**Kick-off: remote-controlled tracked washer for solar panels**

A public power utility is tendering for machines to wash its rooftop and field arrays, where staff now work from the glass with poles. We will offer a tracked robot that scrubs with a roller brush. Plan for 200 a year at a middle price. Spares must stay available for years, so wearing parts should be stock items where possible.

**Work**
- Cleans a strip 1,100 mm wide at up to 40 m/min, for 3 hours on one charge.
- Works and holds on wet glass sloping 15 degrees, and crosses 20 mm gaps between panels.
- Mean pressure under the running gear stays below 50 kPa.
- Stops by itself at a panel's edge. The operator stands up to 100 m away.

**Water**
- The site supplies treated water through a 12 mm hose at up to 6 bar. Use no more than 4 l/min with 3 bar at the nozzles.
- The hose may pull with 60 N from any direction and must not get under the machine.

**Handling**
- Two people carry it: 50 kg at most.
- Parked, with the hose aside, it fits within 1.4 m by 1.4 m and 0.8 m high.
- Either side's lifting point must take the whole weight. Allow for 250 N on the top and on any rear handhold, and 200 N on whatever carries the hose.
- Battery and brush are changed on site without tools.

**Surroundings and safety**
- Sun, dust, spray and surfaces at 70 °C. Electrical units to IP65.
- Supply below 60 V DC, with an emergency stop to ISO 13850 on the machine.

**Our shop**
We are a sheet-metal and machining shop. The tooling budget covers one small mould. Our deburring tumbler takes nothing longer than 300 mm; longer edges are broken one piece at a time.

The designer's answer:

## What the slope and hose demand

I budget 39 kg, but my sum of the pieces is nearer 45 kg, so I size for 440 N. On 15 degrees the weight pulls back with 440 × sin 15° = 114 N. The hose adds 60 N. The brush can add 3.4 N m / 0.105 m = 32 N. Together that is 206 N, which needs a grip of 206 / 425 = 0.48 on wet glass.

## Tracks, one brush, and a hose held high

Tracks are asked for, and the pressure limit bears them out. Four wheels at the 50 kg limit would need 490 N / 50 kPa = 9,800 mm² of contact, or 2,450 mm² each: very soft tyres that also drop into gaps. Two tracks with a 472 mm wheelbase put about 18 rows of tread each on the glass, some 17,000 mm² in all. That gives 26 kPa.

A second brush at the rear would add a head of about 8 kg and pass 50 kg. One roller, 210 mm across and 1,100 mm long, goes in front.

A hose fixed to the hull would fall under the tracks in a turn. I carry it on a boom that swivels freely. Its tip runs about 800 mm from the swivel, while the farthest track corner is 650 mm away. At 20 degrees the tip stands 710 mm high; at 30 degrees it would reach 842 mm and break the height limit.

## Driving the tracks

Each track is a stock HTD 8M-1224 timing belt, 72 mm wide, with guide lugs and tread added by its supplier. A 35-tooth wheel moves it 280 mm a turn, so 143 rpm gives 40 m/min. Each drive needs 103 N × 0.0446 m = 4.6 N m. The gearmotor gives 8 N m rated and 20 N m peak, and a spring-applied brake is there to hold the slope.

The peak means a belt pull of 20 / 0.0446 = 450 N, acting 57 mm outside the track plate. Two 6805 bearings 28 mm apart take it, the outer one with 450 × 53.5 / 28 = 860 N, so the gearbox's shaft carries almost no belt load.

The same 450 N bends the tub by 26 N m at the drives. In reverse both runs of the belt pull on the idler, with 900 N and 51 N m. A welded 40 × 20 × 2 cross member at each end sees at most 23 MPa and bends by up to 0.2 degree. The belly pan can therefore be a plain cover.

The idler slides 24 mm back to slip the track on and is drawn forward by an M5 bolt whose head faces the front. Idlers and road wheels are acetal on sealed bearings.

## A brush that follows the glass

The brush axis is 368 mm ahead of the idlers, so one degree of pitch on a rigid head would move it 6 mm. I hinge the head instead, from 10 degrees down to 20 up. The brush can rise 59 mm. Its weight rests on two M6 screws, 21 mm from the pivot, which set the bristles' depth at about 7 mm a turn, so it doesn't drop into hollows by itself; backed off, they let it hang up to 24 mm lower. Pegs in a centre fork limit the swing.

The links sit on a crossbar bolted through the front wall into a closed 40 × 20 × 3 beam, so the thin wall doesn't carry the head's moment.

The brush motor gives 3.4 N m at 500 rpm. In line with the roller, its 152 mm would add to the width outside the end plate. It lies behind the beam instead, and a 5 mm pitch belt in a 45 mm deep case joins it to the brush. The belt pulls with 3.4 / 0.0191 = 178 N, carried by a pair of 6002 bearings.

## Water and the boom

Water passes through the swivel's hollow spindle, a solenoid valve beneath it, a pressure regulator and an 8 mm tube to four fan nozzles. Each uses 0.9 l/min at 3 bar, 3.6 l/min together. The regulator plugs into the outlet fitting and is set on each robot until the nozzles give 3.6 l in a minute. With fans 320 mm wide they should wet 1,144 mm.

A 200 N load on the boom's tip gives about 61 MPa at the hose slot in the 40 × 2 tube and 49 MPa at the weld on the hub. Softened 6061 keeps about 110 MPa there. A bush clamped on the hose and screwed into the tube keeps the hose's pull off the fittings.

## Power, edges and stopping

A 20 Ah pack, 33.6 V when full and about 29.6 V on average, holds about 590 W h. At an estimated 190 W it lasts 3.1 hours. It slides along a cradle onto a fixed plug, so no lead moves.

Drivers, contactor and controller sit in a bought IP65 box under the hull floor, with differently coded sockets. Two 10 mm² cores join the battery's plug to the box; the brush lead leaves through a split gland and has an inline plug. One stop-button contact opens the contactor's coil feed and the other blocks the drivers in hardware.

Four downward distance switches find the edge. The front pair is 154 mm ahead of the idlers' axes. With a grip of 0.4 and the hose slack, stopping from 40 m/min downhill takes 0.67² / (2 × 1.25) = 0.18 m, so the idlers' axes pass the edge by about 25 mm, and by 67 mm more for each 0.1 s of delay in sensing and braking. Downhill the weight may hold the robot with only 40 N m, and braking with 56 N at the centre of gravity, 0.236 m up, takes 13 N m of that. The load then acts only 27 N m / 425 N = 63 mm behind the idlers. So the delay must be worked out; above 0.05 s, the robot must drive slower.

## Making 200 a year

Hull, covers and brackets are laser-cut 5052, folded where needed. This needs no dedicated tools. Bends have an inner radius of at least the sheet's thickness, and the hull is welded. Load-bearing blocks are milled or turned 6061, beams are sawn tube, and wet shafts are 304.

The one mould goes to the belt case: a deep, round-ended shell that can't be folded. It is ASA with 2.5 mm walls and 1 degree of draft. Hood, cover and hull sides are too long for the tumbler, so a cutter breaks their edges. Motors, belts, bearings, valve, regulator, nozzles, battery and electronics are bought, except the controller board, which is our own.

## Building and servicing

Weld the tub in a jig, then the hull, and coat it. Fit drives, wheels and tracks, then crossbar, sensors and control box. The head is built apart and pinned on. Cover, swivel, hose, belly pan and battery follow.

Four thumb screws free the battery. To change the brush, one person holds the head up at its stop while the other moves two more thumb screws from their resting places on the centre bracket to the holes above the fork's lower jaws. Their collars catch the head 1.4 degrees below the stop, so that it can't fall on anyone's hands. Raised so far, the brush lies 184 mm ahead of the pivot instead of 148. I estimate that the head's weight then turns it down with 8.3 N m, which puts 8.3 / 0.026 / 2 = 160 N on each collar. Two hand screws then free the brush's idle end, and the roller slides 15.5 mm and drops. Eight screws release the belly pan.

## Verdict on the brief

- **Strip, 1,100 mm:** met by the brush; spray cover to be tested.
- **Speed, 40 m/min:** met by gearing.
- **Three hours:** 3.1 estimated at a mean of 190 W; to be tested. Climbing at full speed and full brush torque takes 206 N × 0.67 m/s + 3.4 N m × 52 rad/s = 315 W before losses, which the pack gives for under 2 hours. If the buyer counts such work, three hours take a pack of over 945 W h; this is still to be asked.
- **Slope, 15 degrees:** torque met, 4.6 of 8 N m. A grip of 0.4 gives only 170 N, too little to climb (206 N) or to hold against the hose (174 N): the tread must reach 0.48 on wet glass, if need be with another compound. Grip and the brakes' hold are to be tested.
- **Hose pull of 60 N from any direction:** missed in one case. Facing downhill with the boom swung forward, a pull forward and down tips with up to 60 × 1.1 = 66 N m. I estimate 40 to 60 N m to hold it, so it pitches onto the head's stop. On the level, with the centre of gravity about 163 mm behind the idlers, 440 × 0.163 = 72 N m hold it, too little above 66 to rely on. Operators must keep the hose uphill, or on the level behind the robot, until the idlers, and the front sensors with them, stand further forward. How far has to be worked out from the weighed centre of gravity; it takes longer belts.
- **Hose kept clear:** met by the boom's reach; slack hose on the glass to be tested.
- **Gaps, 20 mm:** the tracks bridge them; the sensors' filtering is to be tested.
- **Pressure:** met, 26 kPa mean.
- **Edge stop:** missed when the hose pulls downhill, else to be tested. At a grip of 0.4, only 170 − 114 = 56 N is left for braking downhill, so a 60 N hose pull that way would carry the robot on. The hull needs an eye for a safety line to an anchor uphill, too short to let it over the edge; its strength, and how the line keeps off tracks, brush and hose, have to be worked out. Long pods carry the rear sensors 5 mm outside the tracks' outer edges; close to the hull they would stand 51 mm inside them, a weakness when reversing at an angle.
- **Radio, 100 m:** to be tested; the receiver is rated for 150 m.
- **Water:** met, with 3.6 l/min at 3 bar. Without the regulator, 6 bar at the nozzles would pass 3.6 × √2 = 5.1 l/min. With it they may rise to 3.7 bar before they pass 3.6 × √(3.7 / 3) = 4.0 l/min. How closely it holds them, and sealing at 6 bar, are to be tested.
- **Mass, 50 kg:** about 45 kg estimated; to be weighed. The side handles' middle stands about level with the centre of gravity; at the middle of their rails, 55 mm further back, they would let the robot hang brush down.
- **Parked size:** met, about 1,225 × 1,238 × 710 mm with the boom straight back; turned sideways, it passes 1.4 m.
- **Side lifting point:** the handle holds, since 220 N × 58 mm on each leg gives 32 MPa; the 2 mm hull side behind it is to be tested.
- **Rear handhold, 250 N:** met: 125 N × 32.5 mm / 2 on a strip 42 mm wide gives about 32 MPa in the 3 mm hatch sheet, which yields at about 160.
- **Top, 250 N:** the 2 mm cover may sink about 13 mm, with 44 mm free above the battery; lasting dents to be tested.
- **Hose carrier, 200 N:** the boom and its weld hold, as above. On the spindle's threaded neck, 17.9 mm across with a 10 mm bore, 157 N m would give 310 MPa, while 304 yields at about 205. Either its flange's clamping must be shown to carry this, or the neck must grow. The 3 mm deck and its beams under the swivel are to be tested.
- **Battery and brush without tools:** met. We sell each spare pack with its own hatch and grip, which are screwed to it.
- **70 °C:** the wheels' press fits are sized for 85 °C, leaving out acetal's creep, which has to be worked out. So has the pack's heat in the black hull, as lithium-ion cells commonly stop at 60 °C; the electronics are to be tested.
- **IP65:** motors, sensors, valve, box and plugs are bought to that rating or better; the battery and the stop button are sealed but carry no rating yet, so they are to be tested, as is the box with its fittings. The hull only sheds spray.
- **Below 60 V:** met, 33.6 V.
- **ISO 13850:** circuit provided; its performance level, at least PL c, is to be calculated and the stop to be tested.
- **Middle price:** not costed; the sum for 200 a year is due before we bid.
- **Stock spares:** met for tread belts' base, bearings, drive belt and nozzles; the tread and the brush's slotted ends are supplier work, and we make the acetal wheels.
- **One mould:** met.

The model that follows doesn't yet have the longer tracks or the line's eye. Both hold up its release: without them people could be hurt.

design.py (build123d, millimetres) builds the pieces and their assembly, and ends with product, the parts list, where each made piece names the folder of its shop programs. Its other words: bodies: what moves as one, the first standing still; joins: how the copies of a body hold; joints: a tree, each at 0 in the pose drawn; stops: copies that meet at the end of a range; couples: gears, screws, belts and cables; rolls: how it runs on the floor; cables: drawn only; order: each copy with the way it comes from, and how far; show: about six seconds of the product at work; along: threaded on before the wire is fixed; yearly: how many are made in a year; spec: the ratings, loads, sizes and flows of such a product; drives: what moves each axis; tools: tool points with their payload. Part 1 of 5:

FILE: design.py
"""Tracked solar panel cleaning robot with one 1100 mm roller brush. x: right, y: forward, z: up."""

import math
from functools import cache

from build123d import *


SIDES = (-1, 1)  # left, right
PITCH = {3: 0.5, 4: 0.7, 5: 0.8, 6: 1, 8: 1.25, 10: 1.5, 12: 1.75}  # ISO metric coarse
CLEAR = {3: 3.4, 4: 4.5, 5: 5.5, 6: 6.6, 8: 9}  # ISO 273 medium
CLINCH_HOLE = {5: 6.4, 6: 8.7}  # for self-clinching nuts
LEAD_IN = 0.5
TIGHT, TIGHT_PLASTIC = 0.02, 0.0065  # press fits: mm in aluminium; in acetal a share of the diameter, which keeps a bearing tight to 85 C
SLIP = 0.02  # the play of a bearing ring that slides into place: one ring of each bearing is tight, never both
GASKET_T, GASKET_GAP = 3, 2  # soft foam, squeezed by a third down to metal stops
SLEEVE_D, SLEEVE_PLAY = {5: 8, 6: 10}, 0.2  # sleeves that carry the screws' pull through hollow sections

# Hull: an upper box over a narrow tub. It sheds spray and drains; the electric units in it are sealed one by one
WALL = 2
BOX_HALF, BOX_FRONT, BOX_REAR, BOX_FLOOR, DECK_Z = 217, 369, -342, 160, 303
WING_Z = 240  # the side walls run on behind the rear wall above this height
DECK_T, DECK_OPEN_HALF, DECK_OPEN_REAR, DECK_OPEN_FRONT, DECK_BEAM_PITCH = 3, 195, -325, 258, 81
FLOOR_OPEN_HALF, FLOOR_OPEN_REAR, FLOOR_OPEN_FRONT = 135, -84, 275
TUB_HALF, PLATE_T, TUB_FLOOR, PAN_T = 200, 5, 18, 1.5
TUB_LOW, TUB_HIGH = (-247, 280), (-275, 305)  # rear and front ends at the belly and under the box
DRAIN_D, DRAINS = 6, [(s * 180, y) for s in SIDES for y in (-232, 265)]
PAN_GAP, PAN_TAB_W, PAN_TAB_H, PAN_TAB_HOLE, PAN_TAB_Y, PAN_TAB_Z = 0.5, 30, 21, 12, (-158, 130), 135  # the pan is screwed in by eight tabs
COVER_T, COVER_R, COVER_GAP, SKIRT = 2, 2.5, 0.8, 22
COVER_Z = DECK_Z + DECK_T + GASKET_GAP
COVER_TOP = COVER_Z + COVER_T
STUD_X, STUD_Y, COVER_STOP, HATCH_STOP = 156, -356, (10, 16), (6, 12)  # stops: DIN 988 rings
ANTENNA_Y, ANTENNA_D, ANTENNA_H, ANTENNA_CROWN = -260, 58, 26, 2
RAIL_W, RAIL_H, RAIL_WALL, RAIL_L, RAIL_Y = 15, 30, 2, 524, 40
HANDLE_D, HANDLE_Y, HANDLE_Z, HANDLE_SPAN, HANDLE_RISE, HANDLE_ANGLE, HANDLE_R = 16, 95, 236, 150, 58, 60, 26  # level with the centre of gravity
HANDLE_HOLES = 143
CLIP_Y, CLIP_Z, CLIP_REACH = 318, 236, 11
WALL_GLAND_Y, WALL_GLAND_Z = 349, 205
WALL_GLAND_D = 20  # the brush lead's connector passes the hole
VENT_Y, VENT_Z, VENT_L, VENT_W = -296, 210, 26, 10
SWITCH_X, SWITCH_Z, SWITCH_D = 184, 188, 16  # on the rear wall, away from tracks and brush: the stop button on the right, the main switch on the left
FRONT_BEAM_D = 20  # a closed tube behind the front wall takes the head's moment to the side walls

# Battery: it slides in through the rear wall, along its cradle and onto a fixed plug
HATCH_Z, HATCH_W, HATCH_H, HATCH_T, HATCH_SEAL = 226, 292, 110, 3, (254, 84)
HATCH_Y = BOX_REAR - GASKET_GAP
HATCH_SCREWS = [(s * 136, v * 40) for s in SIDES for v in SIDES]
GRIP_D, GRIP_L, GRIP_MITRE, GRIP_FOOT_X, GRIP_FOOT_W, GRIP_FOOT_L, GRIP_REACH = 16, 260, 30, 111, 42, 28, 32.5
PACK_W, PACK_L, PACK_H, PACK_PLAY, PACK_LEAD_IN = 175, 240, 76, 1, 3
PACK_RECESS, PACK_RECESS_DEPTH = (112, 56), 22  # room for gloved fingers behind the grip, with the charge gauge in its floor
PACK_SCREWS = [(s * 70, v * 26) for s in SIDES for v in SIDES]
PACK_PLUG_X, DOCK_T, DOCK_SCREW_X = 40, 3, 21  # the plug stands off centre, so that the pack goes home one way up only
SILL_Z, DOCK_Y, GUIDE_H = HATCH_Z - PACK_H / 2, HATCH_Y + PACK_L + PACK_PLAY, 22
CRADLE_L = DOCK_Y - BOX_REAR - WALL

# Tracks
TRACK_X, TRACK_Y, TRACK_W, TRACK_R, WHEELBASE = 257, 22, 72, 53, 472
TREADS, TREAD_L, TREAD_H, TREAD_GAP = 48, 8, 4, 14
TRACK_PITCH, DRIVE_TEETH, TRACK_INNER_R, TOOTH_R, TOOTH_D = 8, 35, 43.9, 43.05, 5.1  # HTD 8M belt of 153 teeth
TOOTH_GROOVE = 6  # 0.45 wider than an HTD 8M pulley's, for a cutter that reaches the middle of the wheel
RIDGE_W, RIDGE_R, RIDGE_LUG, GUIDE_W, GUIDE_DEPTH = 9, 36, 5, 10.6, 4.5  # a row of guide lugs: idlers and road wheels run on it, the drive wheels clear it
RUN_PLAY = 0.05
DRIVE_Y, IDLER_Y = TRACK_Y - WHEELBASE / 2, TRACK_Y + WHEELBASE / 2
WHEEL_W, ROAD_R, ROAD_PITCH = 68, 26, 72
DRIVE_R, IDLER_R = TRACK_INNER_R - RUN_PLAY, TOOTH_R - TOOTH_D / 2 - RUN_PLAY
ROAD_Z = TRACK_R - IDLER_R + ROAD_R
ROAD_YS = [TRACK_Y + k * ROAD_PITCH for k in range(-2, 3)]
WHEEL_IN = TRACK_X - WHEEL_W / 2 - TUB_HALF  # this and the stations below: outward from the track plate
WHEEL_OUT = WHEEL_IN + WHEEL_W
ROAD_BEARINGS, IDLER_BEARINGS, DRIVE_BEARINGS = (25, 79), (35, 74), (0, 28)
ROAD_BOSS, ROAD_FLATS, IDLER_BOSS, IDLER_FLATS, FLATS_L = 18, 16, 28, 24, 10
IDLER_TRAVEL = (-24, 6)  # back, until the guide lugs pass over the rims, and forward
YOKE_R, YOKE_T, YOKE_NOSE, YOKE_NOSE_W, YOKE_PLAY = 19, 10, 30, 14, 0.3  # a yoke round the axle's boss, which a bolt draws forward
TENSION_Y, TENSION_BLOCK, TENSION_BOLT_L = IDLER_Y + YOKE_NOSE + IDLER_TRAVEL[1], (10, 30, YOKE_T), 25  # the block's rear face, its sizes; the bolt's head looks forward
PLATE_NOSE_H, GUIDE_SCREW_Y, GUIDE_SCREWS = 42, 211, 30  # the track plate's nose carries the block; two screws guide the nut bar
NUT_BAR_SPAN, NUT_BAR_W, NUT_BAR_T = (-56, 18), 24, 15  # from the idler's axis
MEMBER_W, MEMBER_H, MEMBER_WALL, MEMBER_DRAINS = 40, 20, 2, [s * 150 for s in SIDES]  # the tub's cross members
MEMBERS_AT = [(DRIVE_Y, 100), (IDLER_Y + sum(IDLER_TRAVEL) / 2, 80)]  # over the gearmotors and over the idlers' slots; the pan's tabs pass outside them
GEARBOX_D, GEARBOX_PILOT, GEARBOX_PCD, GEARBOX_SHAFT, GEARBOX_SHAFT_L = 60, 40, 52, 14, 30
HOUSING_FLANGE, HOUSING_FLANGE_T, HOUSING_NOSE, HOUSING_L = 64, 6, 43, 44
HUB_IN, HUB_OUT, WHEEL_SEAT, WHEEL_RECESS, WEB_HOLE_D, WEB_HOLE_PCD = 47, 83, 17, 75, 18, 43
WHEEL_KEY_Z, WHEEL_KEY_L, MOTOR_KEY_Z, MOTOR_KEY_L, KEYWAY_DEPTH = 65, 32, 8, 20, 2.3  # DIN 6885

# Crossbar, links and centre bracket
PIVOT_Y, PIVOT_Z = 478, 242
BAR_L, BAR_D, BAR_H, BAR_WALL = 680, 25, 40, 3
BAR_FRONT = BOX_FRONT + BAR_D
BAR_SLOTS, BAR_SLOT_W = [(115, 167), (205, 305)], 5
BAR_SCREWS = [(s * 176, v * 10) for s in SIDES for v in SIDES]  # in two rows
BAR_CABLE_X, LEAD_HOLE_D, LEAD_SLOT_L = 200, 14, 28  # the sensors' leads pass with their connectors on
BAR_DRAINS = [s * x for s in SIDES for x in (100, 328)]
LINK_X, LINK_T, LINK_R, LINK_BASE_W, LINK_BASE_T = 273, 16, 16, 66, 8
LINK_BOLTS = [(u * 24, v * 11) for u in SIDES for v in SIDES]
REST_Y, REST_Z, REST_D, REST_BOSS_R = 21, -5, 8, 7.5  # rest pin, from the pivot: its top is level with it, so that it stays under the screw's tip
HEIGHT_SCREW_X, HEIGHT_SCREW_L = 251, 25
PIN_D, PIN_STEM, BUSH_D, BUSH_GAP, FORK_GAP = 10, 8, 12, 1.2, 1.6
CLEVIS_HALF, BRACKET_T, BRACKET_R, CENTRE_SCREW_X = 50, 4, 5, 30
CLEVIS_LOW, CLEVIS_FLOOR_L = -40, 72
BRIDGE_Y, BRIDGE_Z, BRIDGE_W, BRIDGE_H, BARREL_D = -29, 24, 12, 16, 36
PEG_R, PEG_ANGLE, FORK_PLAY, FORK_CHEEK = 34, 200, 0.75, 24  # stop peg, from the pivot, and the open jaws round it
CATCH_R, CATCH_ANGLE, CATCH_REST = 26, 229, (-60, 0)  # thumb screws that hold the head up, from the pivot, and their resting place
HEAD_RANGE = (-10, 20)

# Edge sensors
SENSOR_L, SENSOR_W, SENSOR_H, SENSOR_HOLES, SENSOR_HOLE_Z, SENSOR_LEAD_Z = 31, 11, 20, 25.4, 17, 12
M8_D, M8_L, M8_REAR_X, M8_REAR_Y = 10, 60, 203, -300  # each sensor's pigtail ends in an M8 connector, which draws out when its pod comes off
M8_FRONT_X, M8_FRONT_Z = LINK_X - M8_L / 2, PIVOT_Z + LINK_BOLTS[0][1] + (SLEEVE_D[5] + M8_D) / 2  # the front ones lie on the links' sleeves in the crossbar
M8_REAR_Z = BOX_FLOOR + WALL + M8_D / 2  # the rear ones on the hull's floor
FRONT_POD_X, FRONT_POD_W, FRONT_POD_L, POD_H, POD_TONGUE_T = 327, 30, 36, 42, 8
FRONT_POD_SCREW_Y = BAR_FRONT - BAR_WALL - 4.2  # the tube's wall keeps the nut from turning
POD_BOLT_X, POD_BOLT_Z = 10, 11  # from the pod's middle
SHIELD_T, SHIELD_FLANGE, SHIELD_DROP, SHIELD_SCREWS = 1.2, 11, 8, [(s * 10.5, FRONT_POD_L - 6) for s in SIDES]  # two screws at the pod's front corners hold its spray shield
REAR_POD_Y, REAR_POD_Z, REAR_POD_W, REAR_POD_L, REAR_POD_SCREW_Z = -330, 208, 38, 100, 19
REAR_POD_FOOT, REAR_POD_ARM = 44, 13  # the length of its full height, and the top of the arm beyond

# Head
BEAM_Y, BEAM_D, BEAM_WALL, BEAM_HALF = 528, 25, 4, 582
BRUSH_Y, BRUSH_D, BRUSH_L = 626, 210, 1100
BRUSH_Z = BRUSH_D / 2
ROLLER_END_D = 16
ARM_ANGLE = math.degrees(math.atan2(BRUSH_Z - PIVOT_Z, BRUSH_Y - BEAM_Y))
BELT_CENTRES, BELT_ANGLE, PULLEY_TEETH, BELT_PITCH, BELT_W = 180, 38, 24, 5, 15
MOTOR_Y = BRUSH_Y - BELT_CENTRES * math.cos(math.radians(BELT_ANGLE))
MOTOR_Z = BRUSH_Z + BELT_CENTRES * math.sin(math.radians(BELT_ANGLE))
MOTOR_L, MOTOR_PILOT, MOTOR_PCD, MOTOR_SLOT, PULLEY_BORE, PULLEY_X = 152, 26, 44, 3, 12, 598
SADDLE_BACK, SADDLE_FRONT, SADDLE_H, SADDLE_SEAT = -22, 10, 32, BEAM_D + 0.1
SADDLE_X, LUG_SCREW_X, CENTRE_SADDLE_L = (244, 314), 304, 108
LUG_T, EAR_W = 12, 14
LUG_X = LINK_X + LINK_T / 2 + BUSH_GAP
END_T, END_BEAM_R, END_BRUSH_R = 6, 16, 33
CAP_D, CAP_T, CAP_SPIGOT, CAP_SPIGOT_L, CAP_PCD, CAP_FLOOR, CAP_SEAT_END = 56, 7, 37, 16, 46, 3, 2
PULLEY_BEARINGS, IDLE_BEARING = (-16, -2), -12  # outward from the end plates: a pair carries the belt and locates the brush, the idle one floats
COLLAR_D, COLLAR_L, STUB_SOCKET, CROSS_PIN_X, DOG_SLOT = 24, 20, 17, 559, 5.2  # the pins stay in the stubs, as dogs for the roller's slotted ends
BRACE_T, BRACE_W, BRACE_RUN, BRACE_FOOT, BRACE_HOLE = 3, 20, 30, 26, 16
BRACE_SCREW_X = BEAM_HALF - BRACE_T / 2 - BRACE_RUN - BRACE_HOLE
BRACE_SCREW_U = BEAM_D / 2 + BRACE_T / 2 + BRACE_RUN + BRACE_HOLE
CASE_R, CASE_DEPTH, CASE_WALL, CASE_RIM, CASE_SCREWS = 32, 45, 2.5, 10, (60, 120)
GUARD_X, GUARD_T, GUARD_REAR, GUARD_CHAMFER, GUARD_LOW, GUARD_SCREW_X = (-574, -402), 1.5, 452, 18, 180, (-564, -412)
GUARD_GLAND_Y, GUARD_GLAND_Z = 494, 226
GUARD_CREASE, GUARD_FRONT, GUARD_LIP_ANGLE = -5, 10, 15  # from the beam's axis: its front edge is folded down onto the beam
HOOD_T, HOOD_L, HOOD_REAR, HOOD_TOP, HOOD_CREST, HOOD_TILT = 1.2, 1160, 612, 270, 45, 8
HOOD_SLOPE, HOOD_STEP_Z, HOOD_FRONT = 65, 201, 707
HOOD_NOTCH, HOOD_NOTCH_RISE = (60, 85), 5  # the rear lip is cut away under the feed tube
STRAP_T, STRAP_R, STRAP_X, STRAP_LAP, TIE_Y, TIE_FLANGE = 3, 4, (200, 243), 35, (553, 578), 18
STRAP_SCREW_X = 213
HOOD_LIP = HOOD_TOP - PIVOT_Z - BEAM_D / 2 - STRAP_T  # it stands on the straps
SPRAY_Y, SPRAY_Z, PIPE_D, FITTING_D, TEE_L, SOCKET_DEPTH = 696, 224, 8, 14, 50, 16
TEE_X, ELBOW_X, ELBOW_REACH, FEED_RISE = 131, 412, 23, 17
# Each 65 degree fan leans forward, passes 15 clear of the brush and is 320 wide on the glass: the four wet 1145
NOZZLE_LEAN, NOZZLE_PEG_Y, NOZZLE_PEG_D = 40, 7.5, 2

# Swivel and boom
SWIVEL_Y, FOOT_W, FOOT_L, FOOT_T, FOOT_BLOCK, FOOT_H, FOOT_R = 312, 120, 74, 6, 78, 36, 3
FOOT_SCREWS = [(u * 48, v * 25) for u in SIDES for v in SIDES]
FOOT_TOP = COVER_TOP + FOOT_H
OUTLET_X, OUTLET_Z = 21, 10
VALVE_HOLE, VALVE_THREAD, VALVE_GALLERY, VALVE_BORE, VALVE_SEAL_Z, VALVE_NOSE = 36, 7, 12.5, 10, 15.8, 18.5  # the cartridge's cavity
PORT_DEPTH, PORT_THREAD, PORT_SEAL_D, PORT_SEAL_L, SPINDLE_TIP = 18, 15.5, 21.1, 3, 13
PORT_LEAD_IN = 22.4  # a 30 degree taper, wider than the O-ring on the spindle
G18, G14 = (9.73, 0.907), (13.16, 1.337)  # pipe threads, ISO 228 G1/8 and ISO 7 Rp1/4: diameter, pitch
SWIVEL_BEARINGS, SPINDLE_FLANGE, SPINDLE_FLATS, SPINDLE_HEX_H, SPINDLE_NOSE, SPINDLE_TOP, SPINDLE_BORE = (8, 85), 34, 30, 7, 12, 122, 6  # above the foot
O_RINGS = (108, 115)
HUB_D, HUB_LOW, HUB_TOP = 55, 4, 114
UNION_D, UNION_H, UNION_SPIGOT, UNION_PORT_Z = 46, 32, 12, 17
BOOM_Z, BOOM_ANGLE, BOOM_D, BOOM_WALL, BOOM_START, BOOM_END = 54, 20, 40, 2, 150, 848
SOCKET_D, SOCKET_WALL, SOCKET_END, BOOM_SCREWS = 45, 2.3, 272, (175, 250)
SOCKET_DRAIN = 30  # just clear of the weld, at the boom's lowest place
BOOM_SLOT, BOOM_SLOT_W = (442, 508), 22
HOSE_D, HOSE_SLEEVE, HOSE_LIFT, HOSE_DIVE, HOSE_END, HOSE_R = 12, 15, 42, (472, 494), 985, 38
BUSH_L, BUSH_SLIT, BUSH_HINGE, BUSH_SCREWS, CLAMP_X, CLAMP_SEAT, CLAMP_NOTCH = 38, 1.5, 11, (-28, -13), 10.5, 7, 8  # the hose's clamp in the boom's tip

# Control box: it hangs under the floor with its lid down, so that its y runs rearward and its z down
BOX2_Y, BOX2_W, BOX2_L, BOX2_H = -55, 300, 236, 78
BOX2_SCREWS = [(u * 162, v * 90) for u in SIDES for v in SIDES]
LID_SCREWS = [(u * 142, v * 110) for u in SIDES for v in SIDES]
PANEL_W, PANEL_L, PANEL_T, PANEL_Z, PANEL_SCREWS = 280, 206, 3, 8, [(u * 80, v * 97) for u in SIDES for v in SIDES]
PANEL_TOP = PANEL_Z + PANEL_T
POWER_Z, SIGNAL_Z = 26, 60
PORTS = {"left": ("Left motor", -112), "brush": ("Brush motor", -48), "right": ("Right motor", 112), "pack": ("Pack", 50), "antenna": ("Antenna", -88), "valve": ("Valve signal", -30),
         "sensors": ("Sensor signal", 0), "stop": ("Stop signal", 30), "main": ("Main signal", 78)}  # the sockets in its front wall, no two of one coding: kind, x
POLE_X, BOX2_VENT_Z = 8, 26  # the pack's two poles, from their socket's middle; the vent in its rear wall
MODULES = {"driver": (56, 76, 28), "converter": (56, 76, 24), "fuse": (24, 40, 24), "contactor": (40, 36, 30), "bus": (44, 30, 24), "receiver": (32, 40, 14)}
MODULE_AT = {"driver": [(PORTS[name][1], -54) for name in ("left", "right", "brush")], "converter": [(112, 54)], "fuse": [(62, -72)], "contactor": [(56, -12)], "bus": [(6, -2)],
             "receiver": [(-112, 54)]}
MODULE_EAR = 4  # from a module's end to its screw
BOARD_W, BOARD_L, BOARD_T, BOARD_Y, STANDOFF_L = 120, 80, 1.6, 62, 10
BOARD_HOLES = [(u * 55, v * 35) for u in SIDES for v in SIDES] + [(0, v * 15) for v in SIDES]
BOARD_Z = PANEL_Z + STANDOFF_L
SOCKETS = {"supply": (51, 14), "left driver": (-51, -14), "right driver": (51, -14), "brush driver": (-39, -30), "front left": (-38, 28), "front right": (38, 28),
           "rear left": (-22, -30), "rear right": (21, -30), "receiver": (-51, 12), "stop": (5, -30), "contactor": (34, -30), "valve": (0, 28), "bus": (-10, -30)}

X, Y, Z = Vector(1, 0, 0), Vector(0, 1, 0), Vector(0, 0, 1)
UP = (Align.CENTER, Align.CENTER, Align.MIN)


# ---------------------------------------------------------------- sketches and features

def polar(r, angle):
    return r * math.cos(math.radians(angle)), r * math.sin(math.radians(angle))


def bolt_circle(pcd):
    return [polar(pcd / 2, a) for a in (45, 135, 225, 315)]


def outline(corners):
    """A face through corners (x, y), or (x, y, radius) where they are rounded."""
    points, runs = [Vector(c[0], c[1]) for c in corners], []
    for k, corner in enumerate(corners):
        p = points[k]
        a, b = (points[k - 1] - p).normalized(), (points[(k + 1) % len(points)] - p).normalized()
        radius, half = corner[2] if len(corner) > 2 else 0, math.acos(max(-1, min(1, a.dot(b)))) / 2
        reach = radius / math.tan(half) if radius else 0
        runs.append((p + a * reach, p + (a + b).normalized() * (radius / math.sin(half) - radius) if radius else None, p + b * reach))
    edges = []
    for (start, middle, end), following in zip(runs, runs[1:] + runs[:1]):
        if middle is not None:
            edges.append(Edge.make_three_point_arc(start, middle, end))
        if (following[0] - end).length > 1e-6:
            edges.append(Edge.make_line(end, following[0]))
    return Face(Wire(edges))


def folded(middle, t, r):
    """The section of a sheet t thick, bent along its middle line with inner radius r."""
    points = [Vector(*p) for p in middle]
    normals = [Z.cross((b - a).normalized()) for a, b in zip(points, points[1:])]
    faces = {1: [], -1: []}
    for p, m, n in zip(points, normals[:1] + normals, normals + normals[-1:]):
        turn = m.cross(n).Z
        for way in SIDES:
            q = p + (m + n) * (way * t / 2 / (1 + m.dot(n)))
            faces[way].append((q.X, q.Y, 0 if abs(turn) < 1e-9 else r if turn * way > 0 else r + t))
    return outline(faces[1] + faces[-1][::-1])


def tangents(p, r1, q, r2):
    """The face between the outer tangents of two circles."""
    way = math.degrees(math.atan2(q[1] - p[1], q[0] - p[0]))
    spread = math.degrees(math.acos((r1 - r2) / math.dist(p, q)))
    return outline([(c[0] + polar(r, way + s * spread)[0], c[1] + polar(r, way + s * spread)[1]) for c, r, s in ((p, r1, 1), (p, r1, -1), (q, r2, -1), (q, r2, 1))])


def section(profile):
    """The half section (r, z) of a round piece, for revolving about z."""
    return Plane.XZ * outline(profile)


def block(xs, ys, zs, mode=Mode.ADD):
    with Locations(tuple(sum(v) / 2 for v in (xs, ys, zs))):
        Box(*(abs(v[1] - v[0]) for v in (xs, ys, zs)), mode=mode)


def boss(points, along, d, length, mode=Mode.ADD):
    with Locations(*(Plane(p, z_dir=along) for p in points)):
        Cylinder(d / 2, length, align=UP, mode=mode)


def holes(points, along, d, depth):
    boss(points, along, d, depth, Mode.SUBTRACT)


def tapped(points, along, d, depth, pitch=None):
    """Blind threads, drilled three pitches deeper."""
    pitch = pitch or PITCH[d]
    holes(points, along, d, depth)
    holes(points, along, d - pitch, depth + 3 * pitch)


def thread_end(d, z0, z1, pitch=None):
    """Profile of a male thread from its tip z0 to the shoulder z1, with chamfer and relief."""
    pitch, way = pitch or PITCH[d], math.copysign(1, z1 - z0)
    root = round(d / 2 - 0.7 * pitch, 2)
    return [(root, z0), (d / 2, z0 + way * (d / 2 - root)), (d / 2, z1 - way * 2 * pitch), (root, z1 - way * 2 * pitch), (root, z1)]


def clip_groove(d, z):
    """Profile of a DIN 471 groove that begins at z."""
    floor, width = CIRCLIPS[d][0] / 2, CIRCLIPS[d][1] + 0.1
    return [(d / 2, z), (floor, z), (floor, z + width), (d / 2, z + width)]


def keyseat(shaft_d, width, depth, length, z):
    """A DIN 6885 keyseat on the +x side of a shaft along z."""
    with Locations(Plane((shaft_d / 2 - depth, 0, z), x_dir=Z, z_dir=X)):
        add(Solid.extrude(outline([(u * length / 2, v * width / 2, width / 2) for u, v in ((1, 1), (-1, 1), (-1, -1), (1, -1))]), Z * shaft_d), mode=Mode.SUBTRACT)


def flats(across, z0, z1):
    for s in SIDES:
        block((-across, across), (s * across / 2, s * across), (z0, z1), Mode.SUBTRACT)


# ---------------------------------------------------------------- hull

BAR_FIXINGS = BAR_SCREWS + [(s * CENTRE_SCREW_X, 0) for s in SIDES]
FRONT_BEAM_DRAINS = [s * 150 for s in SIDES]


def make_hull_tray():
    with BuildPart() as tray:
        with BuildSketch(Plane.YZ):
            front, rear, floor = BOX_FRONT - WALL / 2, BOX_REAR + WALL / 2, BOX_FLOOR + WALL / 2
            add(folded([(front, DECK_Z), (front, floor), (rear, floor), (rear, DECK_Z)], WALL, WALL))
        extrude(amount=BOX_HALF - WALL, both=True)
        with BuildSketch(Plane.XY.offset(BOX_FLOOR)):  # way into the tub
            with Locations((0, (FLOOR_OPEN_REAR + FLOOR_OPEN_FRONT) / 2)):
                RectangleRounded(2 * FLOOR_OPEN_HALF, FLOOR_OPEN_FRONT - FLOOR_OPEN_REAR, 12)
            with Locations([(x, BOX2_Y + y) for x, y in BOX2_SCREWS]):
                Circle(CLINCH_HOLE[5] / 2)
        extrude(amount=WALL, mode=Mode.SUBTRACT)
        with BuildSketch(Plane.XZ.offset(-BOX_REAR)):  # battery opening, with its sill level with the cradle
            with Locations((0, HATCH_Z + PACK_PLAY)):
                RectangleRounded(PACK_W + 2 * PACK_PLAY, PACK_H + 2 * PACK_PLAY, WALL)
            with Locations([(x, HATCH_Z + z) for x, z in HATCH_SCREWS]):
                Circle(CLINCH_HOLE[5] / 2)
            with Locations([(s * GRIP_FOOT_X, HATCH_Z) for s in SIDES]):  # room for the grip's screws
                Circle(6)
        extrude(amount=-WALL, mode=Mode.SUBTRACT)
        holes([(s * SWITCH_X, BOX_REAR, SWITCH_Z) for s in SIDES], Y, SWITCH_D + 0.2, WALL)
        holes([(x, BOX_FRONT, PIVOT_Z + z) for x, z in BAR_FIXINGS], -Y, CLEAR[6], WALL)
        holes([(s * BAR_CABLE_X, BOX_FRONT, PIVOT_Z) for s in SIDES], -Y, LEAD_HOLE_D, WALL)
    return tray.part


def make_front_beam():  # as high as the crossbar, which is bolted through it
    rear = -FRONT_BEAM_D / 2
    with BuildPart() as beam:
        with BuildSketch(Plane.YZ):
            Rectangle(FRONT_BEAM_D, BAR_H)
            Rectangle(FRONT_BEAM_D - 2 * BAR_WALL, BAR_H - 2 * BAR_WALL, mode=Mode.SUBTRACT)
        extrude(amount=BOX_HALF - WALL, both=True)
        holes([(x, rear, z) for x, z in BAR_FIXINGS], Y, CLEAR[6], FRONT_BEAM_D)
        holes([(x, rear, z) for x, z in BAR_FIXINGS], Y, SLEEVE_D[6] + SLEEVE_PLAY, BAR_WALL)
        holes([(s * BAR_CABLE_X, rear, 0) for s in SIDES], Y, LEAD_HOLE_D, FRONT_BEAM_D)
        holes([(x, 0, -BAR_H / 2) for x in FRONT_BEAM_DRAINS], Z, DRAIN_D, BAR_WALL)
    return beam.part


def make_hull_side():
    with BuildPart() as side:
        with BuildSketch(Plane.YZ):
            add(outline([(BOX_FRONT, DECK_Z), (-BOX_FRONT, DECK_Z), (-BOX_FRONT, WING_Z, 10), (BOX_REAR - 8, BOX_FLOOR, 4), (BOX_FRONT, BOX_FLOOR, 2 * WALL)]))
            with Locations((VENT_Y, VENT_Z)):
                SlotOverall(VENT_L, VENT_W, mode=Mode.SUBTRACT)
        extrude(amount=WALL / 2, both=True)
        holes([(-WALL, HANDLE_Y + v * HANDLE_HOLES / 2, HANDLE_Z) for v in SIDES], X, CLEAR[6], 2 * WALL)
        holes([(-WALL, WALL_GLAND_Y, WALL_GLAND_Z)], X, WALL_GLAND_D + 0.2, 2 * WALL)
        holes([(-WALL, CLIP_Y, CLIP_Z)], X, CLEAR[5], 2 * WALL)
        holes([(-WALL, REAR_POD_Y, REAR_POD_Z)], X, POD_SPIGOT + 0.3, 2 * WALL)
        holes([(-WALL, REAR_POD_Y, REAR_POD_Z + REAR_POD_SCREW_Z)], X, CLINCH_HOLE[5], 2 * WALL)
    return side.part


COVER_FIXINGS = [(x, SWIVEL_Y + y) for x, y in FOOT_SCREWS] + [(s * STUD_X, STUD_Y) for s in SIDES]


def make_deck():
    with BuildPart() as deck:
        with BuildSketch():
            RectangleRounded(2 * BOX_HALF, 2 * BOX_FRONT, 2)
            with Locations((0, (DECK_OPEN_REAR + DECK_OPEN_FRONT) / 2)):
                RectangleRounded(2 * DECK_OPEN_HALF, DECK_OPEN_FRONT - DECK_OPEN_REAR, 12, mode=Mode.SUBTRACT)
            with Locations([(s * 140, SWIVEL_Y) for s in SIDES]):
                RectangleRounded(100, 54, 12, mode=Mode.SUBTRACT)
        extrude(amount=DECK_T)
        holes([(0, SWIVEL_Y, 0)], Z, VALVE_HOLE, DECK_T)
        holes([(x, SWIVEL_Y + y, 0) for x, y in FOOT_SCREWS], Z, CLINCH_HOLE[6], DECK_T)
        holes([(s * STUD_X, STUD_Y, 0) for s in SIDES], Z, 7, DECK_T)
    return deck.part


def make_deck_beam():  # two of them carry the boom's moment to the side walls
    with BuildPart() as beam:
        with BuildSketch(Plane.YZ):
            Rectangle(RAIL_W, RAIL_H)
            Rectangle(RAIL_W - 2 * RAIL_WALL, RAIL_H - 2 * RAIL_WALL, mode=Mode.SUBTRACT)
        extrude(amount=BOX_HALF - WALL, both=True)
        holes([(BOX_HALF - 30, 0, -RAIL_H / 2)], Z, 4, RAIL_WALL)  # vent
    return beam.part


def make_cover_gasket():
    pad, inner, rear, behind = FOOT_W / 2 + 4, BOX_HALF - 16, STUD_Y + 18, SWIVEL_Y - FOOT_L / 2 - 4
    with BuildPart() as gasket:
        with BuildSketch():
            RectangleRounded(2 * BOX_HALF - 8, 2 * BOX_FRONT - 4, 5)
            add(outline([(-inner, rear, 8), (inner, rear, 8), (inner, BOX_FRONT - 14, 8), (pad, BOX_FRONT - 14, 8), (pad, behind, 8), (-pad, behind, 8), (-pad, BOX_FRONT - 14, 8), (-inner, BOX_FRONT - 14, 8)]),
                mode=Mode.SUBTRACT)
        extrude(amount=GASKET_T)
        holes([(0, SWIVEL_Y, 0)], Z, VALVE_HOLE, GASKET_T)
        holes([(x, y, 0) for x, y in COVER_FIXINGS], Z, COVER_STOP[1], GASKET_T)
    return gasket.part


def make_cover():
    half_w, half_l, low = BOX_HALF + COVER_GAP, BOX_FRONT + COVER_GAP, COVER_T - SKIRT
    with BuildPart() as cover:
        for plane, half, other in ((Plane.XZ, half_w, half_l), (Plane.YZ, half_l, half_w)):
            with BuildSketch(plane):
                edge = half + COVER_T / 2
                add(folded([(-edge, low), (-edge, COVER_T / 2), (edge, COVER_T / 2), (edge, low)], COVER_T, COVER_R))
            extrude(amount=other - COVER_R, both=True)
        for s in SIDES:  # the side skirts run on to close the corners
            block((s * half_w, s * (half_w + COVER_T)), (-half_l - COVER_T, half_l + COVER_T), (low, -COVER_R - COVER_T))
            block((0.5 - half_w, half_w - 0.5), (s * half_l, s * (half_l + COVER_T)), (low, -COVER_R - COVER_T))
        holes([(0, SWIVEL_Y, 0)], Z, VALVE_HOLE, COVER_T)
        holes([(x, SWIVEL_Y + y, 0) for x, y in FOOT_SCREWS], Z, 7, COVER_T)
        holes([(0, ANTENNA_Y, 0)], Z, 12.3, COVER_T)
    return cover.part


PAN_LINE = [(TUB_HIGH[0] + PAN_T / 2, BOX_FLOOR - 2 * PAN_GAP), (TUB_LOW[0] + PAN_T / 2, TUB_FLOOR + PAN_T / 2),
            (TUB_LOW[1] - PAN_T / 2, TUB_FLOOR + PAN_T / 2), (TUB_HIGH[1] - PAN_T / 2, BOX_FLOOR - 2 * PAN_GAP)]
TUB_INNER, PAN_R = TUB_HALF - PLATE_T, 2 * WALL - PAN_T


def pan_tab_rows():
    """The places of the pan's pairs of tabs on its middle line; z points into the tub."""
    rear, low_rear, low_front, front = (Vector(0, *p) for p in PAN_LINE)
    ends = [Plane(a + (b - a) * (PAN_TAB_Z - a.Z) / (b.Z - a.Z), X, X.cross(b - a)) for a, b in ((rear, low_rear), (low_front, front))]
    return [plane.location for plane in (*(Plane((0, y, low_rear.Z), X, Z) for y in PAN_TAB_Y), *ends)]


PAN_SCREWS = [tuple((row * Pos(0, 0, PAN_TAB_HOLE)).position)[1:] for row in pan_tab_rows()]


def make_track_plate():
    with BuildPart() as plate:
        with BuildSketch(Plane.YZ):
            add(outline([(TUB_LOW[0], TUB_FLOOR, 2 * WALL), (TUB_LOW[1], TUB_FLOOR, 2 * WALL), (TUB_HIGH[1], BOX_FLOOR), (TUB_HIGH[0], BOX_FLOOR)]))
            nose_y, low, high = TENSION_Y + TENSION_BLOCK[0], TRACK_R - PLATE_NOSE_H / 2, TRACK_R + PLATE_NOSE_H / 2
            add(outline([(IDLER_Y, low), (nose_y, low, 2), (nose_y, high, 2), (IDLER_Y, high)]))
            with Locations((IDLER_Y + sum(IDLER_TRAVEL) / 2, TRACK_R)):
                SlotCenterToCenter(IDLER_TRAVEL[1] - IDLER_TRAVEL[0], 12.3, mode=Mode.SUBTRACT)
        extrude(amount=PLATE_T)
        holes([(0, DRIVE_Y, TRACK_R)], X, GEARBOX_PILOT, PLATE_T)
        holes([(0, DRIVE_Y + u, TRACK_R + v) for u, v in bolt_circle(GEARBOX_PCD)], X, CLEAR[5], PLATE_T)
        holes([(0, y, ROAD_Z) for y in ROAD_YS], X, 10.2, PLATE_T)
        holes([(0, y, z) for y, z in PAN_SCREWS], X, 6, PLATE_T)
        holes([(0, GUIDE_SCREW_Y, TRACK_R + v * GUIDE_SCREWS / 2) for v in SIDES], X, 5, PLATE_T)
    return plate.part


def make_cross_member():  # two of them hold the track plates square against the tracks' pull
    with BuildPart() as member:
        with BuildSketch(Plane.YZ):
            Rectangle(MEMBER_W, MEMBER_H)
            Rectangle(MEMBER_W - 2 * MEMBER_WALL, MEMBER_H - 2 * MEMBER_WALL, mode=Mode.SUBTRACT)
        extrude(amount=TUB_INNER, both=True)
        holes([(x, 0, -MEMBER_H / 2) for x in MEMBER_DRAINS], Z, DRAIN_D, MEMBER_WALL)
    return member.part


def make_belly_pan():  # it comes off downward and bares the gearmotors, the axles' nuts and the control box
    root, relief, edge = TUB_INNER - PAN_T - PAN_R - 2, 2, TUB_INNER - PAN_T / 2
    tab = Solid.extrude(Pos(0, PAN_TAB_W / 2, 0) * (Plane.XZ * folded([(root - 1, 0), (edge, 0), (edge, PAN_TAB_H)], PAN_T, PAN_R)), -Y * PAN_TAB_W)
    places = [row * Rot(0, 0, angle) for row in pan_tab_rows() for angle in (0, 180)]
    with BuildPart() as pan:
        with BuildSketch(Plane.YZ):
            add(folded(PAN_LINE, PAN_T, PAN_R))
        extrude(amount=TUB_INNER - PAN_GAP, both=True)
        with Locations([place * Pos(root, 0, 0) for place in places]):
            Box(TUB_INNER - root, PAN_TAB_W + 2 * relief, 2 * PAN_T, align=(Align.MIN, Align.CENTER, Align.CENTER), mode=Mode.SUBTRACT)
        with Locations(places):
            add(tab)
        holes([(-TUB_INNER, y, z) for y, z in PAN_SCREWS], X, CLINCH_HOLE[5], 2 * TUB_INNER)
        holes([(x, y, TUB_FLOOR) for x, y in DRAINS], Z, DRAIN_D, PAN_T)
    return pan.part


def make_battery_cradle():  # a channel that guides the pack from the sill to the dock plate
    edge = PACK_W / 2 + PACK_PLAY + WALL / 2
    with BuildPart() as cradle:
        with BuildSketch(Plane.XZ):
            add(folded([(-edge, GUIDE_H), (-edge, -WALL / 2), (edge, -WALL / 2), (edge, GUIDE_H)], WALL, WALL))
        extrude(amount=CRADLE_L / 2, both=True)
        with BuildSketch():
            RectangleRounded(PACK_W - 50, CRADLE_L - 40, 12)
        extrude(amount=-WALL, mode=Mode.SUBTRACT)
    return cradle.part


PLUG_D, PLUG_NOSE, PLUG_FLANGE, PLUG_TAIL, PLUG_POLE_X, PLUG_BEAD = 24, 21, (56, 32, 3), 28, 5, 0.5  # the battery's docking plug
DOCK_SCREWS = [(PACK_PLUG_X + s * DOCK_SCREW_X, HATCH_Z) for s in SIDES]


def make_dock_plate():
    half, foot, low, shoulder, top, lug = PACK_W / 2 + 8, 60, BOX_FLOOR + WALL, SILL_Z + GUIDE_H + 5, HATCH_Z + 20, PLUG_FLANGE[0] / 2 + 4
    with BuildPart() as plate:
        with BuildSketch(Plane.XZ):
            add(outline([(-half, low), (-foot, low), (-foot, SILL_Z - 10, 6), (foot, SILL_Z - 10, 6), (foot, low), (half, low), (half, shoulder, 4), (PACK_PLUG_X + lug, top, 6),
                         (PACK_PLUG_X - lug, top, 6), (2 * PACK_PLUG_X - half, shoulder, 6), (-half, shoulder, 4)]))
        extrude(amount=-DOCK_T)
        holes([(PACK_PLUG_X, 0, HATCH_Z)], Y, PLUG_D + 2, DOCK_T)
        holes([(x, 0, z) for x, z in DOCK_SCREWS], Y, 4, DOCK_T)
    return plate.part


RAIL_HOLES = [(-RAIL_W / 2, HANDLE_Y - RAIL_Y + v * HANDLE_HOLES / 2, 0) for v in SIDES]  # on the side of the hull


def make_side_rail():
    with BuildPart() as rail:
        with BuildSketch(Plane.XZ):
            Rectangle(RAIL_W, RAIL_H)
            Rectangle(RAIL_W - 2 * RAIL_WALL, RAIL_H - 2 * RAIL_WALL, mode=Mode.SUBTRACT)
        extrude(amount=RAIL_L / 2, both=True)
        holes(RAIL_HOLES, X, CLEAR[6], RAIL_W)
        holes(RAIL_HOLES, X, SLEEVE_D[6] + SLEEVE_PLAY, RAIL_WALL)
    return rail.part


HANDLE_TRIM = 6  # each leg is bent this much too long, then milled flat
HANDLE_CORNER = HANDLE_SPAN / 2 - HANDLE_RISE / math.tan(math.radians(HANDLE_ANGLE))
HANDLE_TIP = (HANDLE_SPAN / 2 + HANDLE_TRIM / math.tan(math.radians(HANDLE_ANGLE)), 0, -HANDLE_TRIM)


def make_side_handle():
    with BuildPart() as handle:
        with BuildLine() as path:
            FilletPolyline((-HANDLE_TIP[0], 0, -HANDLE_TRIM), (-HANDLE_CORNER, 0, HANDLE_RISE), (HANDLE_CORNER, 0, HANDLE_RISE), HANDLE_TIP, radius=HANDLE_R)
        with BuildSketch(Plane(path.line @ 0, z_dir=path.line % 0)):
            Circle(HANDLE_D / 2)
        sweep()
        split(bisect_by=Plane.XY)
        tapped([(s * HANDLE_HOLES / 2, 0, 0) for s in SIDES], Z, 6, 10)
    return handle.part


def make_hatch():
    with BuildPart() as hatch:
        with BuildSketch():
            RectangleRounded(HATCH_W, HATCH_H, 6)
            RectangleRounded(PACK_RECESS[0] + 2, PACK_RECESS[1] + 2, 9, mode=Mode.SUBTRACT)
            with Locations(HATCH_SCREWS + PACK_SCREWS + [(s * GRIP_FOOT_X, 0) for s in SIDES]):
                Circle(CLEAR[5] / 2, mode=Mode.SUBTRACT)
        extrude(amount=HATCH_T)
    return hatch.part


def make_hatch_gasket():
    with BuildPart() as gasket:
        with BuildSketch():
            RectangleRounded(HATCH_W, HATCH_H, 6)
            RectangleRounded(*HATCH_SEAL, 7, mode=Mode.SUBTRACT)
            with Locations(HATCH_SCREWS):
                Circle(HATCH_STOP[1] / 2, mode=Mode.SUBTRACT)
        extrude(amount=GASKET_T)
    return gasket.part


def make_grip_foot():
    with BuildPart() as foot:
        Box(GRIP_FOOT_W, GRIP_D + 2, GRIP_FOOT_L, align=UP)
        holes([(-GRIP_FOOT_W, 0, GRIP_REACH)], X, GRIP_D, 2 * GRIP_FOOT_W)
        holes([(0, 0, 0)], Z, CLEAR[5], GRIP_FOOT_L)
    return foot.part


def make_rear_grip():
    with BuildPart() as grip:
        Cylinder(GRIP_D / 2, GRIP_L + 2 * GRIP_D, rotation=(0, 90, 0))
        for s in SIDES:
            split(bisect_by=Plane((s * GRIP_L / 2, 0, 0), z_dir=(-s, 0, -math.tan(math.radians(GRIP_MITRE)))))
        tapped([(s * GRIP_FOOT_X, 0, -GRIP_D / 2) for s in SIDES], Z, 5, 10)
    return grip.part


# ---------------------------------------------------------------- running gear

def on_loop(s, r, r_run, centres):
    """Place and outward angle at s along a loop of radius r_run, from the top of its -x end, drawn at radius r."""
    lap = centres + math.pi * r_run
    turn, s = (-1, s - lap) if s >= lap - 1e-6 else (1, s)
    angle = 90 - math.degrees(max(s - centres, 0) / r_run)
    x, y = polar(r, angle)
    return turn * (min(s, centres) - centres / 2 + x), turn * y, angle if turn > 0 else angle + 180


def make_track():  # a stock timing belt, cured round, to which its supplier adds guide and tread; its buried cords and the cloth on its teeth aren't drawn
    pitch_r, back = DRIVE_TEETH * TRACK_PITCH / (2 * math.pi), TRACK_R - TREAD_H
    count = round(2 * WHEELBASE / TRACK_PITCH) + DRIVE_TEETH
    length = count * TRACK_PITCH  # teeth, guide lugs and treads are all spaced on the cords' line
    teeth = [on_loop((k + DRIVE_TEETH / 4 % 1) * TRACK_PITCH, TOOTH_R, pitch_r, WHEELBASE) for k in range(count)]
    treads = [on_loop((WHEELBASE / 2 + k * length / TREADS) % length, back, pitch_r, WHEELBASE) for k in range(TREADS)]
    with BuildPart() as track:
        with BuildSketch():
            SlotCenterToCenter(WHEELBASE, 2 * back)
            SlotCenterToCenter(WHEELBASE, 2 * TRACK_INNER_R, mode=Mode.SUBTRACT)
            with Locations([tooth[:2] for tooth in teeth]):
                Circle(TOOTH_D / 2)
        extrude(amount=TRACK_W / 2, both=True)
        with BuildSketch():  # a guide lug on each tooth; the gaps between them let the track bend
            with Locations([Location((x, y, 0), (0, 0, angle)) * Pos(RIDGE_R - TOOTH_R, 0, 0) for x, y, angle in teeth]):
                Rectangle(TRACK_INNER_R + 1 - RIDGE_R, RIDGE_LUG, align=(Align.MIN, Align.CENTER))
        extrude(amount=RIDGE_W / 2, both=True)
        with Locations([Location((x, y, s * (TRACK_W + TREAD_GAP) / 4), (0, 0, angle)) * Pos(TREAD_H / 2 - 0.5, 0, 0) for x, y, angle in treads for s in SIDES]):
            Box(TREAD_H + 1, TREAD_L, (TRACK_W - TREAD_GAP) / 2)
    return track.part


def tread_profile(r, floor):
    """A wheel's rim from its inner face to its outer one, with the groove for the track's guide lugs."""
    middle = (WHEEL_IN + WHEEL_OUT) / 2
    return [(r - 1, WHEEL_IN), (r, WHEEL_IN + 1), (r, middle - GUIDE_W / 2), (floor, middle - GUIDE_W / 2), (floor, middle + GUIDE_W / 2), (r, middle + GUIDE_W / 2), (r, WHEEL_OUT - 1), (r - 1, WHEEL_OUT)]


def seat(r, mouth, floor):
    """Profile of a bore from its chamfered mouth to its floor."""
    return [(r + LEAD_IN, mouth), (r, mouth + math.copysign(LEAD_IN, floor - mouth)), (r, floor)]


def nose(r, root, tip):
    """Profile of a shaft from its root to its chamfered tip."""
    return [(r, root), (r, tip + math.copysign(LEAD_IN, root - tip)), (r - LEAD_IN, tip)]


ROAD_SEAT, IDLER_SEAT, SEAT_37 = round(26 * (1 - TIGHT_PLASTIC), 2) / 2, round(32 * (1 - TIGHT_PLASTIC), 2) / 2, (37 - TIGHT) / 2  # radii of the bearings' tight seats
SLIP_32, SLIP_37, END_PLAY = (32 + SLIP) / 2, (37 + SLIP) / 2, 0.1  # H7 seats; the land between two of them is shorter than the spacer between the inner rings
DRIVE_WHEEL = [*tread_profile(DRIVE_R, RIDGE_R - 1), (WHEEL_RECESS / 2, WHEEL_OUT), (WHEEL_RECESS / 2, HUB_OUT), (WHEEL_SEAT / 2, HUB_OUT),
               *seat(WHEEL_SEAT / 2, HUB_IN, HUB_OUT)[1::-1], (WHEEL_RECESS / 2, HUB_IN), (WHEEL_RECESS / 2, WHEEL_IN)]
IDLER = [*tread_profile(IDLER_R, IDLER_R - GUIDE_DEPTH), (30, WHEEL_OUT), (30, IDLER_BEARINGS[1] + 9), *seat(IDLER_SEAT, IDLER_BEARINGS[1] + 9, IDLER_BEARINGS[1]), (13.5, IDLER_BEARINGS[1]),
         (13.5, IDLER_BEARINGS[0] + 9), *seat(IDLER_SEAT, IDLER_BEARINGS[0], IDLER_BEARINGS[0] + 9)[::-1], (30, IDLER_BEARINGS[0]), (30, WHEEL_IN)]
ROAD_WHEEL = [*tread_profile(ROAD_R, ROAD_R - GUIDE_DEPTH), *seat(ROAD_SEAT, WHEEL_OUT, ROAD_BEARINGS[1]), (11, ROAD_BEARINGS[1]), (11, ROAD_BEARINGS[0] + 8), *seat(ROAD_SEAT, WHEEL_IN, ROAD_BEARINGS[0] + 8)[::-1]]
WEB_HOLES = [polar(WEB_HOLE_PCD / 2, 30 + 60 * k) for k in range(6)]

def make_drive_wheel():
    with BuildPart() as wheel:
        revolve(section(DRIVE_WHEEL), Axis.Z)
        with BuildSketch(Plane.XY.offset(WHEEL_IN)):
            with PolarLocations(TOOTH_R, DRIVE_TEETH):
                Circle(TOOTH_GROOVE / 2)
                Rectangle(TOOTH_GROOVE, TOOTH_GROOVE, align=(Align.MIN, Align.CENTER))
        extrude(amount=WHEEL_W, mode=Mode.SUBTRACT)
        holes([(x, y, HUB_IN) for x, y in WEB_HOLES], Z, WEB_HOLE_D, HUB_OUT - HUB_IN)
        block((0, WHEEL_SEAT / 2 + KEYWAY_DEPTH), (-2.5, 2.5), (HUB_IN, HUB_OUT), Mode.SUBTRACT)  # DIN 6885 keyway
    return wheel.part


def make_idler():
    with BuildPart() as wheel:
        revolve(section(IDLER), Axis.Z)
    return wheel.part


def make_road_wheel():
    with BuildPart() as wheel:
        revolve(section(ROAD_WHEEL), Axis.Z)
    return wheel.part


CIRCLIPS = {10: (9.6, 1, 3.3), 15: (14.3, 1, 3.6), 25: (23.9, 1.2, 4.4)}  # DIN 471: groove, thickness, lug
BEARINGS = {"6000": (10, 26, 8, 15.1), "6002": (15, 32, 9, 20.4), "6805": (25, 37, 7, 28.8)}  # bore, outside, width, inner ring


def axle_profile(thread, length, boss_d, bearing, stations):
    d, _, width, _ = BEARINGS[bearing]
    clip, shoulder = stations[1] + width, d / 2 + 2
    return [(0, -length), *thread_end(thread, -length, 0), (boss_d / 2, 0), *nose(boss_d / 2, 0, 20)[1:], (shoulder, 20), (shoulder, stations[0]), (d / 2, stations[0]),
            *clip_groove(d, clip), *nose(d / 2, clip, clip + 3)[1:], (0, clip + 3)]


ROAD_AXLE = axle_profile(10, 18, ROAD_BOSS, "6000", ROAD_BEARINGS)
IDLER_AXLE = axle_profile(12, PLATE_T + NUT_BAR_T + 1, IDLER_BOSS, "6002", IDLER_BEARINGS)


def make_road_axle():
    with BuildPart() as axle:
        revolve(section(ROAD_AXLE), Axis.Z)
        flats(ROAD_FLATS, 0, FLATS_L)
    return axle.part


def make_idler_axle():
    with BuildPart() as axle:
        revolve(section(IDLER_AXLE), Axis.Z)
        flats(IDLER_FLATS, FLATS_L, 2 * FLATS_L)  # the tension yoke lies round the part below them
    return axle.part


def make_nut_bar():  # it slides between the tips of the guide screws, so that the idler is set from outside
    with BuildPart() as bar:
        block(NUT_BAR_SPAN, (-NUT_BAR_W / 2, NUT_BAR_W / 2), (-NUT_BAR_T, 0))
        holes([(0, 0, 0)], -Z, 12, NUT_BAR_T)
    return bar.part


def make_tension_block():
    length, _, height = TENSION_BLOCK
    with BuildPart() as tensioner:
        Box(*TENSION_BLOCK, align=UP)
        holes([(-length / 2, 0, height / 2)], X, CLEAR[5], length)
    return tensioner.part


def make_tension_yoke():  # the axle turns in it to be clamped; with the bolt out, both slide right back by hand
    with BuildPart() as yoke:
        with BuildSketch():
            Circle(YOKE_R)
            add(tangents((0, 0), YOKE_R, (YOKE_NOSE, 0), YOKE_NOSE_W / 2))
            Rectangle(2 * YOKE_NOSE, 2 * YOKE_NOSE, mode=Mode.INTERSECT)
            Circle((IDLER_BOSS + YOKE_PLAY) / 2, mode=Mode.SUBTRACT)
        extrude(amount=YOKE_T)
        holes([(0, 0, YOKE_T / 2)], X, 5, YOKE_NOSE)
    return yoke.part


SEAL_Z, SEAL_D, SEAL_LAND_R = HOUSING_L - 7, 38, 24.94 / 2  # the land is h11, and the bearings pass it without touching
DRIVE_HOUSING = [*nose(GEARBOX_PILOT / 2 - 0.01, 0, -3)[::-1], (HOUSING_FLANGE / 2, 0), *nose(HOUSING_FLANGE / 2, 0, HOUSING_FLANGE_T)[1:], *nose(HOUSING_NOSE / 2, HOUSING_FLANGE_T, HOUSING_L),
                 *seat(SEAL_D / 2, HOUSING_L, SEAL_Z - 0.5), *seat(SLIP_37, SEAL_Z - 0.5, DRIVE_BEARINGS[1] - END_PLAY)[1:], (17, DRIVE_BEARINGS[1] - END_PLAY), (17, DRIVE_BEARINGS[0] + 7),
                 *seat(SLIP_37, -3, DRIVE_BEARINGS[0] + 7)[::-1]]
SHAFT_SOCKET, SHAFT_SEAT_R, SHAFT_COLLAR = GEARBOX_SHAFT_L - PLATE_T + 2, 25.01 / 2, 28  # k5
KEYWAY_END, RUN_OUT_D = MOTOR_KEY_Z + MOTOR_KEY_L / 2, 6
RUN_OUT_Z = KEYWAY_END + RUN_OUT_D / 4
DRIVE_SHAFT = [(0, SHAFT_SOCKET), *seat(GEARBOX_SHAFT / 2 + 0.01, -3, SHAFT_SOCKET)[::-1], *nose(SHAFT_COLLAR / 2, DRIVE_BEARINGS[0], -3)[::-1], (SHAFT_SEAT_R, DRIVE_BEARINGS[0]),
               (SHAFT_SEAT_R, DRIVE_BEARINGS[0] + 8), (12.3, DRIVE_BEARINGS[0] + 8), (12.3, DRIVE_BEARINGS[1] - 1), (SHAFT_SEAT_R, DRIVE_BEARINGS[1] - 1), (SHAFT_SEAT_R, DRIVE_BEARINGS[1] + 7),
               *clip_groove(25, DRIVE_BEARINGS[1] + 7)[1:-1], (SHAFT_SEAT_R, DRIVE_BEARINGS[1] + 8.3), (SHAFT_SEAT_R, SEAL_Z), *nose(SEAL_LAND_R, SEAL_Z + 1, HUB_IN),
               *nose(WHEEL_SEAT / 2 - 0.01, HUB_IN, HUB_OUT - 0.5), (0, HUB_OUT - 0.5)]


def make_drive_housing():
    with BuildPart() as housing:
        revolve(section(DRIVE_HOUSING), Axis.Z)
        holes([(x, y, 0) for x, y in bolt_circle(GEARBOX_PCD)], Z, CLEAR[5], HOUSING_FLANGE_T)
    return housing.part


def spacer_profile(bearing, stations):
    """A sleeve between the inner rings of a pair: each is pressed home by its own inner ring."""
    bore, _, width, land = BEARINGS[bearing]
    inner, outer, length = bore / 2 + 0.1, math.floor(land) / 2, stations[1] - stations[0] - width
    return [(inner, 0), (outer, 0), (outer, length), (inner, length)]


DRIVE_SPACER, STUB_SPACER = spacer_profile("6805", DRIVE_BEARINGS), spacer_profile("6002", PULLEY_BEARINGS)


def make_drive_spacer():
    with BuildPart() as spacer:
        revolve(section(DRIVE_SPACER), Axis.Z)
    return spacer.part


def make_stub_spacer():
    with BuildPart() as spacer:
        revolve(section(STUB_SPACER), Axis.Z)
    return spacer.part


def make_drive_shaft():
    with BuildPart() as shaft:
        revolve(section(DRIVE_SHAFT), Axis.Z)
        keyseat(WHEEL_SEAT, 5, 3, WHEEL_KEY_L, WHEEL_KEY_Z)
        block((0, GEARBOX_SHAFT / 2 + KEYWAY_DEPTH), (-2.5, 2.5), (-3, KEYWAY_END), Mode.SUBTRACT)  # inside the closed socket
        holes([(0, 0, RUN_OUT_Z)], X, RUN_OUT_D, SHAFT_COLLAR)  # the broach runs out here, between the bearings
        tapped([(0, 0, HUB_OUT - 0.5)], -Z, 8, 16)
    return shaft.part


# ---------------------------------------------------------------- crossbar, links and centre bracket

DRIVER_HOLE_D, POD_NOTCH_W = 11, 8


def make_crossbar():
    with BuildPart() as bar:
        with BuildSketch(Plane.YZ):
            Rectangle(BAR_D, BAR_H)
            Rectangle(BAR_D - 2 * BAR_WALL, BAR_H - 2 * BAR_WALL, mode=Mode.SUBTRACT)
        extrude(amount=BAR_L / 2, both=True)
        for x0, x1 in BAR_SLOTS:
            with BuildSketch(Plane.XY.offset(BAR_H / 2)):
                with Locations([(s * (x0 + x1) / 2, 0) for s in SIDES]):
                    SlotOverall(x1 - x0, BAR_SLOT_W)
            extrude(amount=-BAR_WALL, mode=Mode.SUBTRACT)
        for s in SIDES:
            holes([(s * LINK_X + u, BAR_D / 2, v) for u, v in LINK_BOLTS], -Y, CLEAR[5], BAR_D)
            holes([(s * LINK_X + u, BAR_D / 2, v) for u, v in LINK_BOLTS], -Y, SLEEVE_D[5] + SLEEVE_PLAY, BAR_WALL)
            holes([(s * CENTRE_SCREW_X, BAR_D / 2, 0)], -Y, SLEEVE_D[6] + SLEEVE_PLAY, BAR_WALL)
            holes([(s * FRONT_POD_X, BAR_D / 2, 0)], -Y, POD_NOTCH_W, BAR_WALL)  # the sensor's lead is laid into a notch from the open end
            block((s * FRONT_POD_X, s * BAR_L / 2), (BAR_D / 2 - BAR_WALL, BAR_D / 2), (-POD_NOTCH_W / 2, POD_NOTCH_W / 2), Mode.SUBTRACT)
            holes([(s * (FRONT_POD_X - POD_BOLT_X), -BAR_D / 2, POD_BOLT_Z)], Y, CLEAR[4], BAR_D)
            holes([(s * FRONT_POD_X, FRONT_POD_SCREW_Y - BOX_FRONT - BAR_D / 2, BAR_H / 2)], -Z, CLEAR[5], BAR_WALL)
        with BuildSketch(Plane.XZ.offset(BAR_D / 2)):
            with Locations([(s * BAR_CABLE_X, 0) for s in SIDES]):
                SlotOverall(LEAD_SLOT_L, LEAD_HOLE_D)
        extrude(amount=-BAR_WALL, mode=Mode.SUBTRACT)
        holes([(x, BAR_D / 2, z) for x, z in BAR_FIXINGS], -Y, CLEAR[6], BAR_D)
        holes([(x, BAR_D / 2, z) for x, z in BAR_SCREWS], -Y, DRIVER_HOLE_D, BAR_WALL)
        holes([(x, 0, -BAR_H / 2) for x in BAR_DRAINS], Z, DRAIN_D, BAR_WALL)
    return bar.part


LINK_ROOT = BAR_FRONT - PIVOT_Y
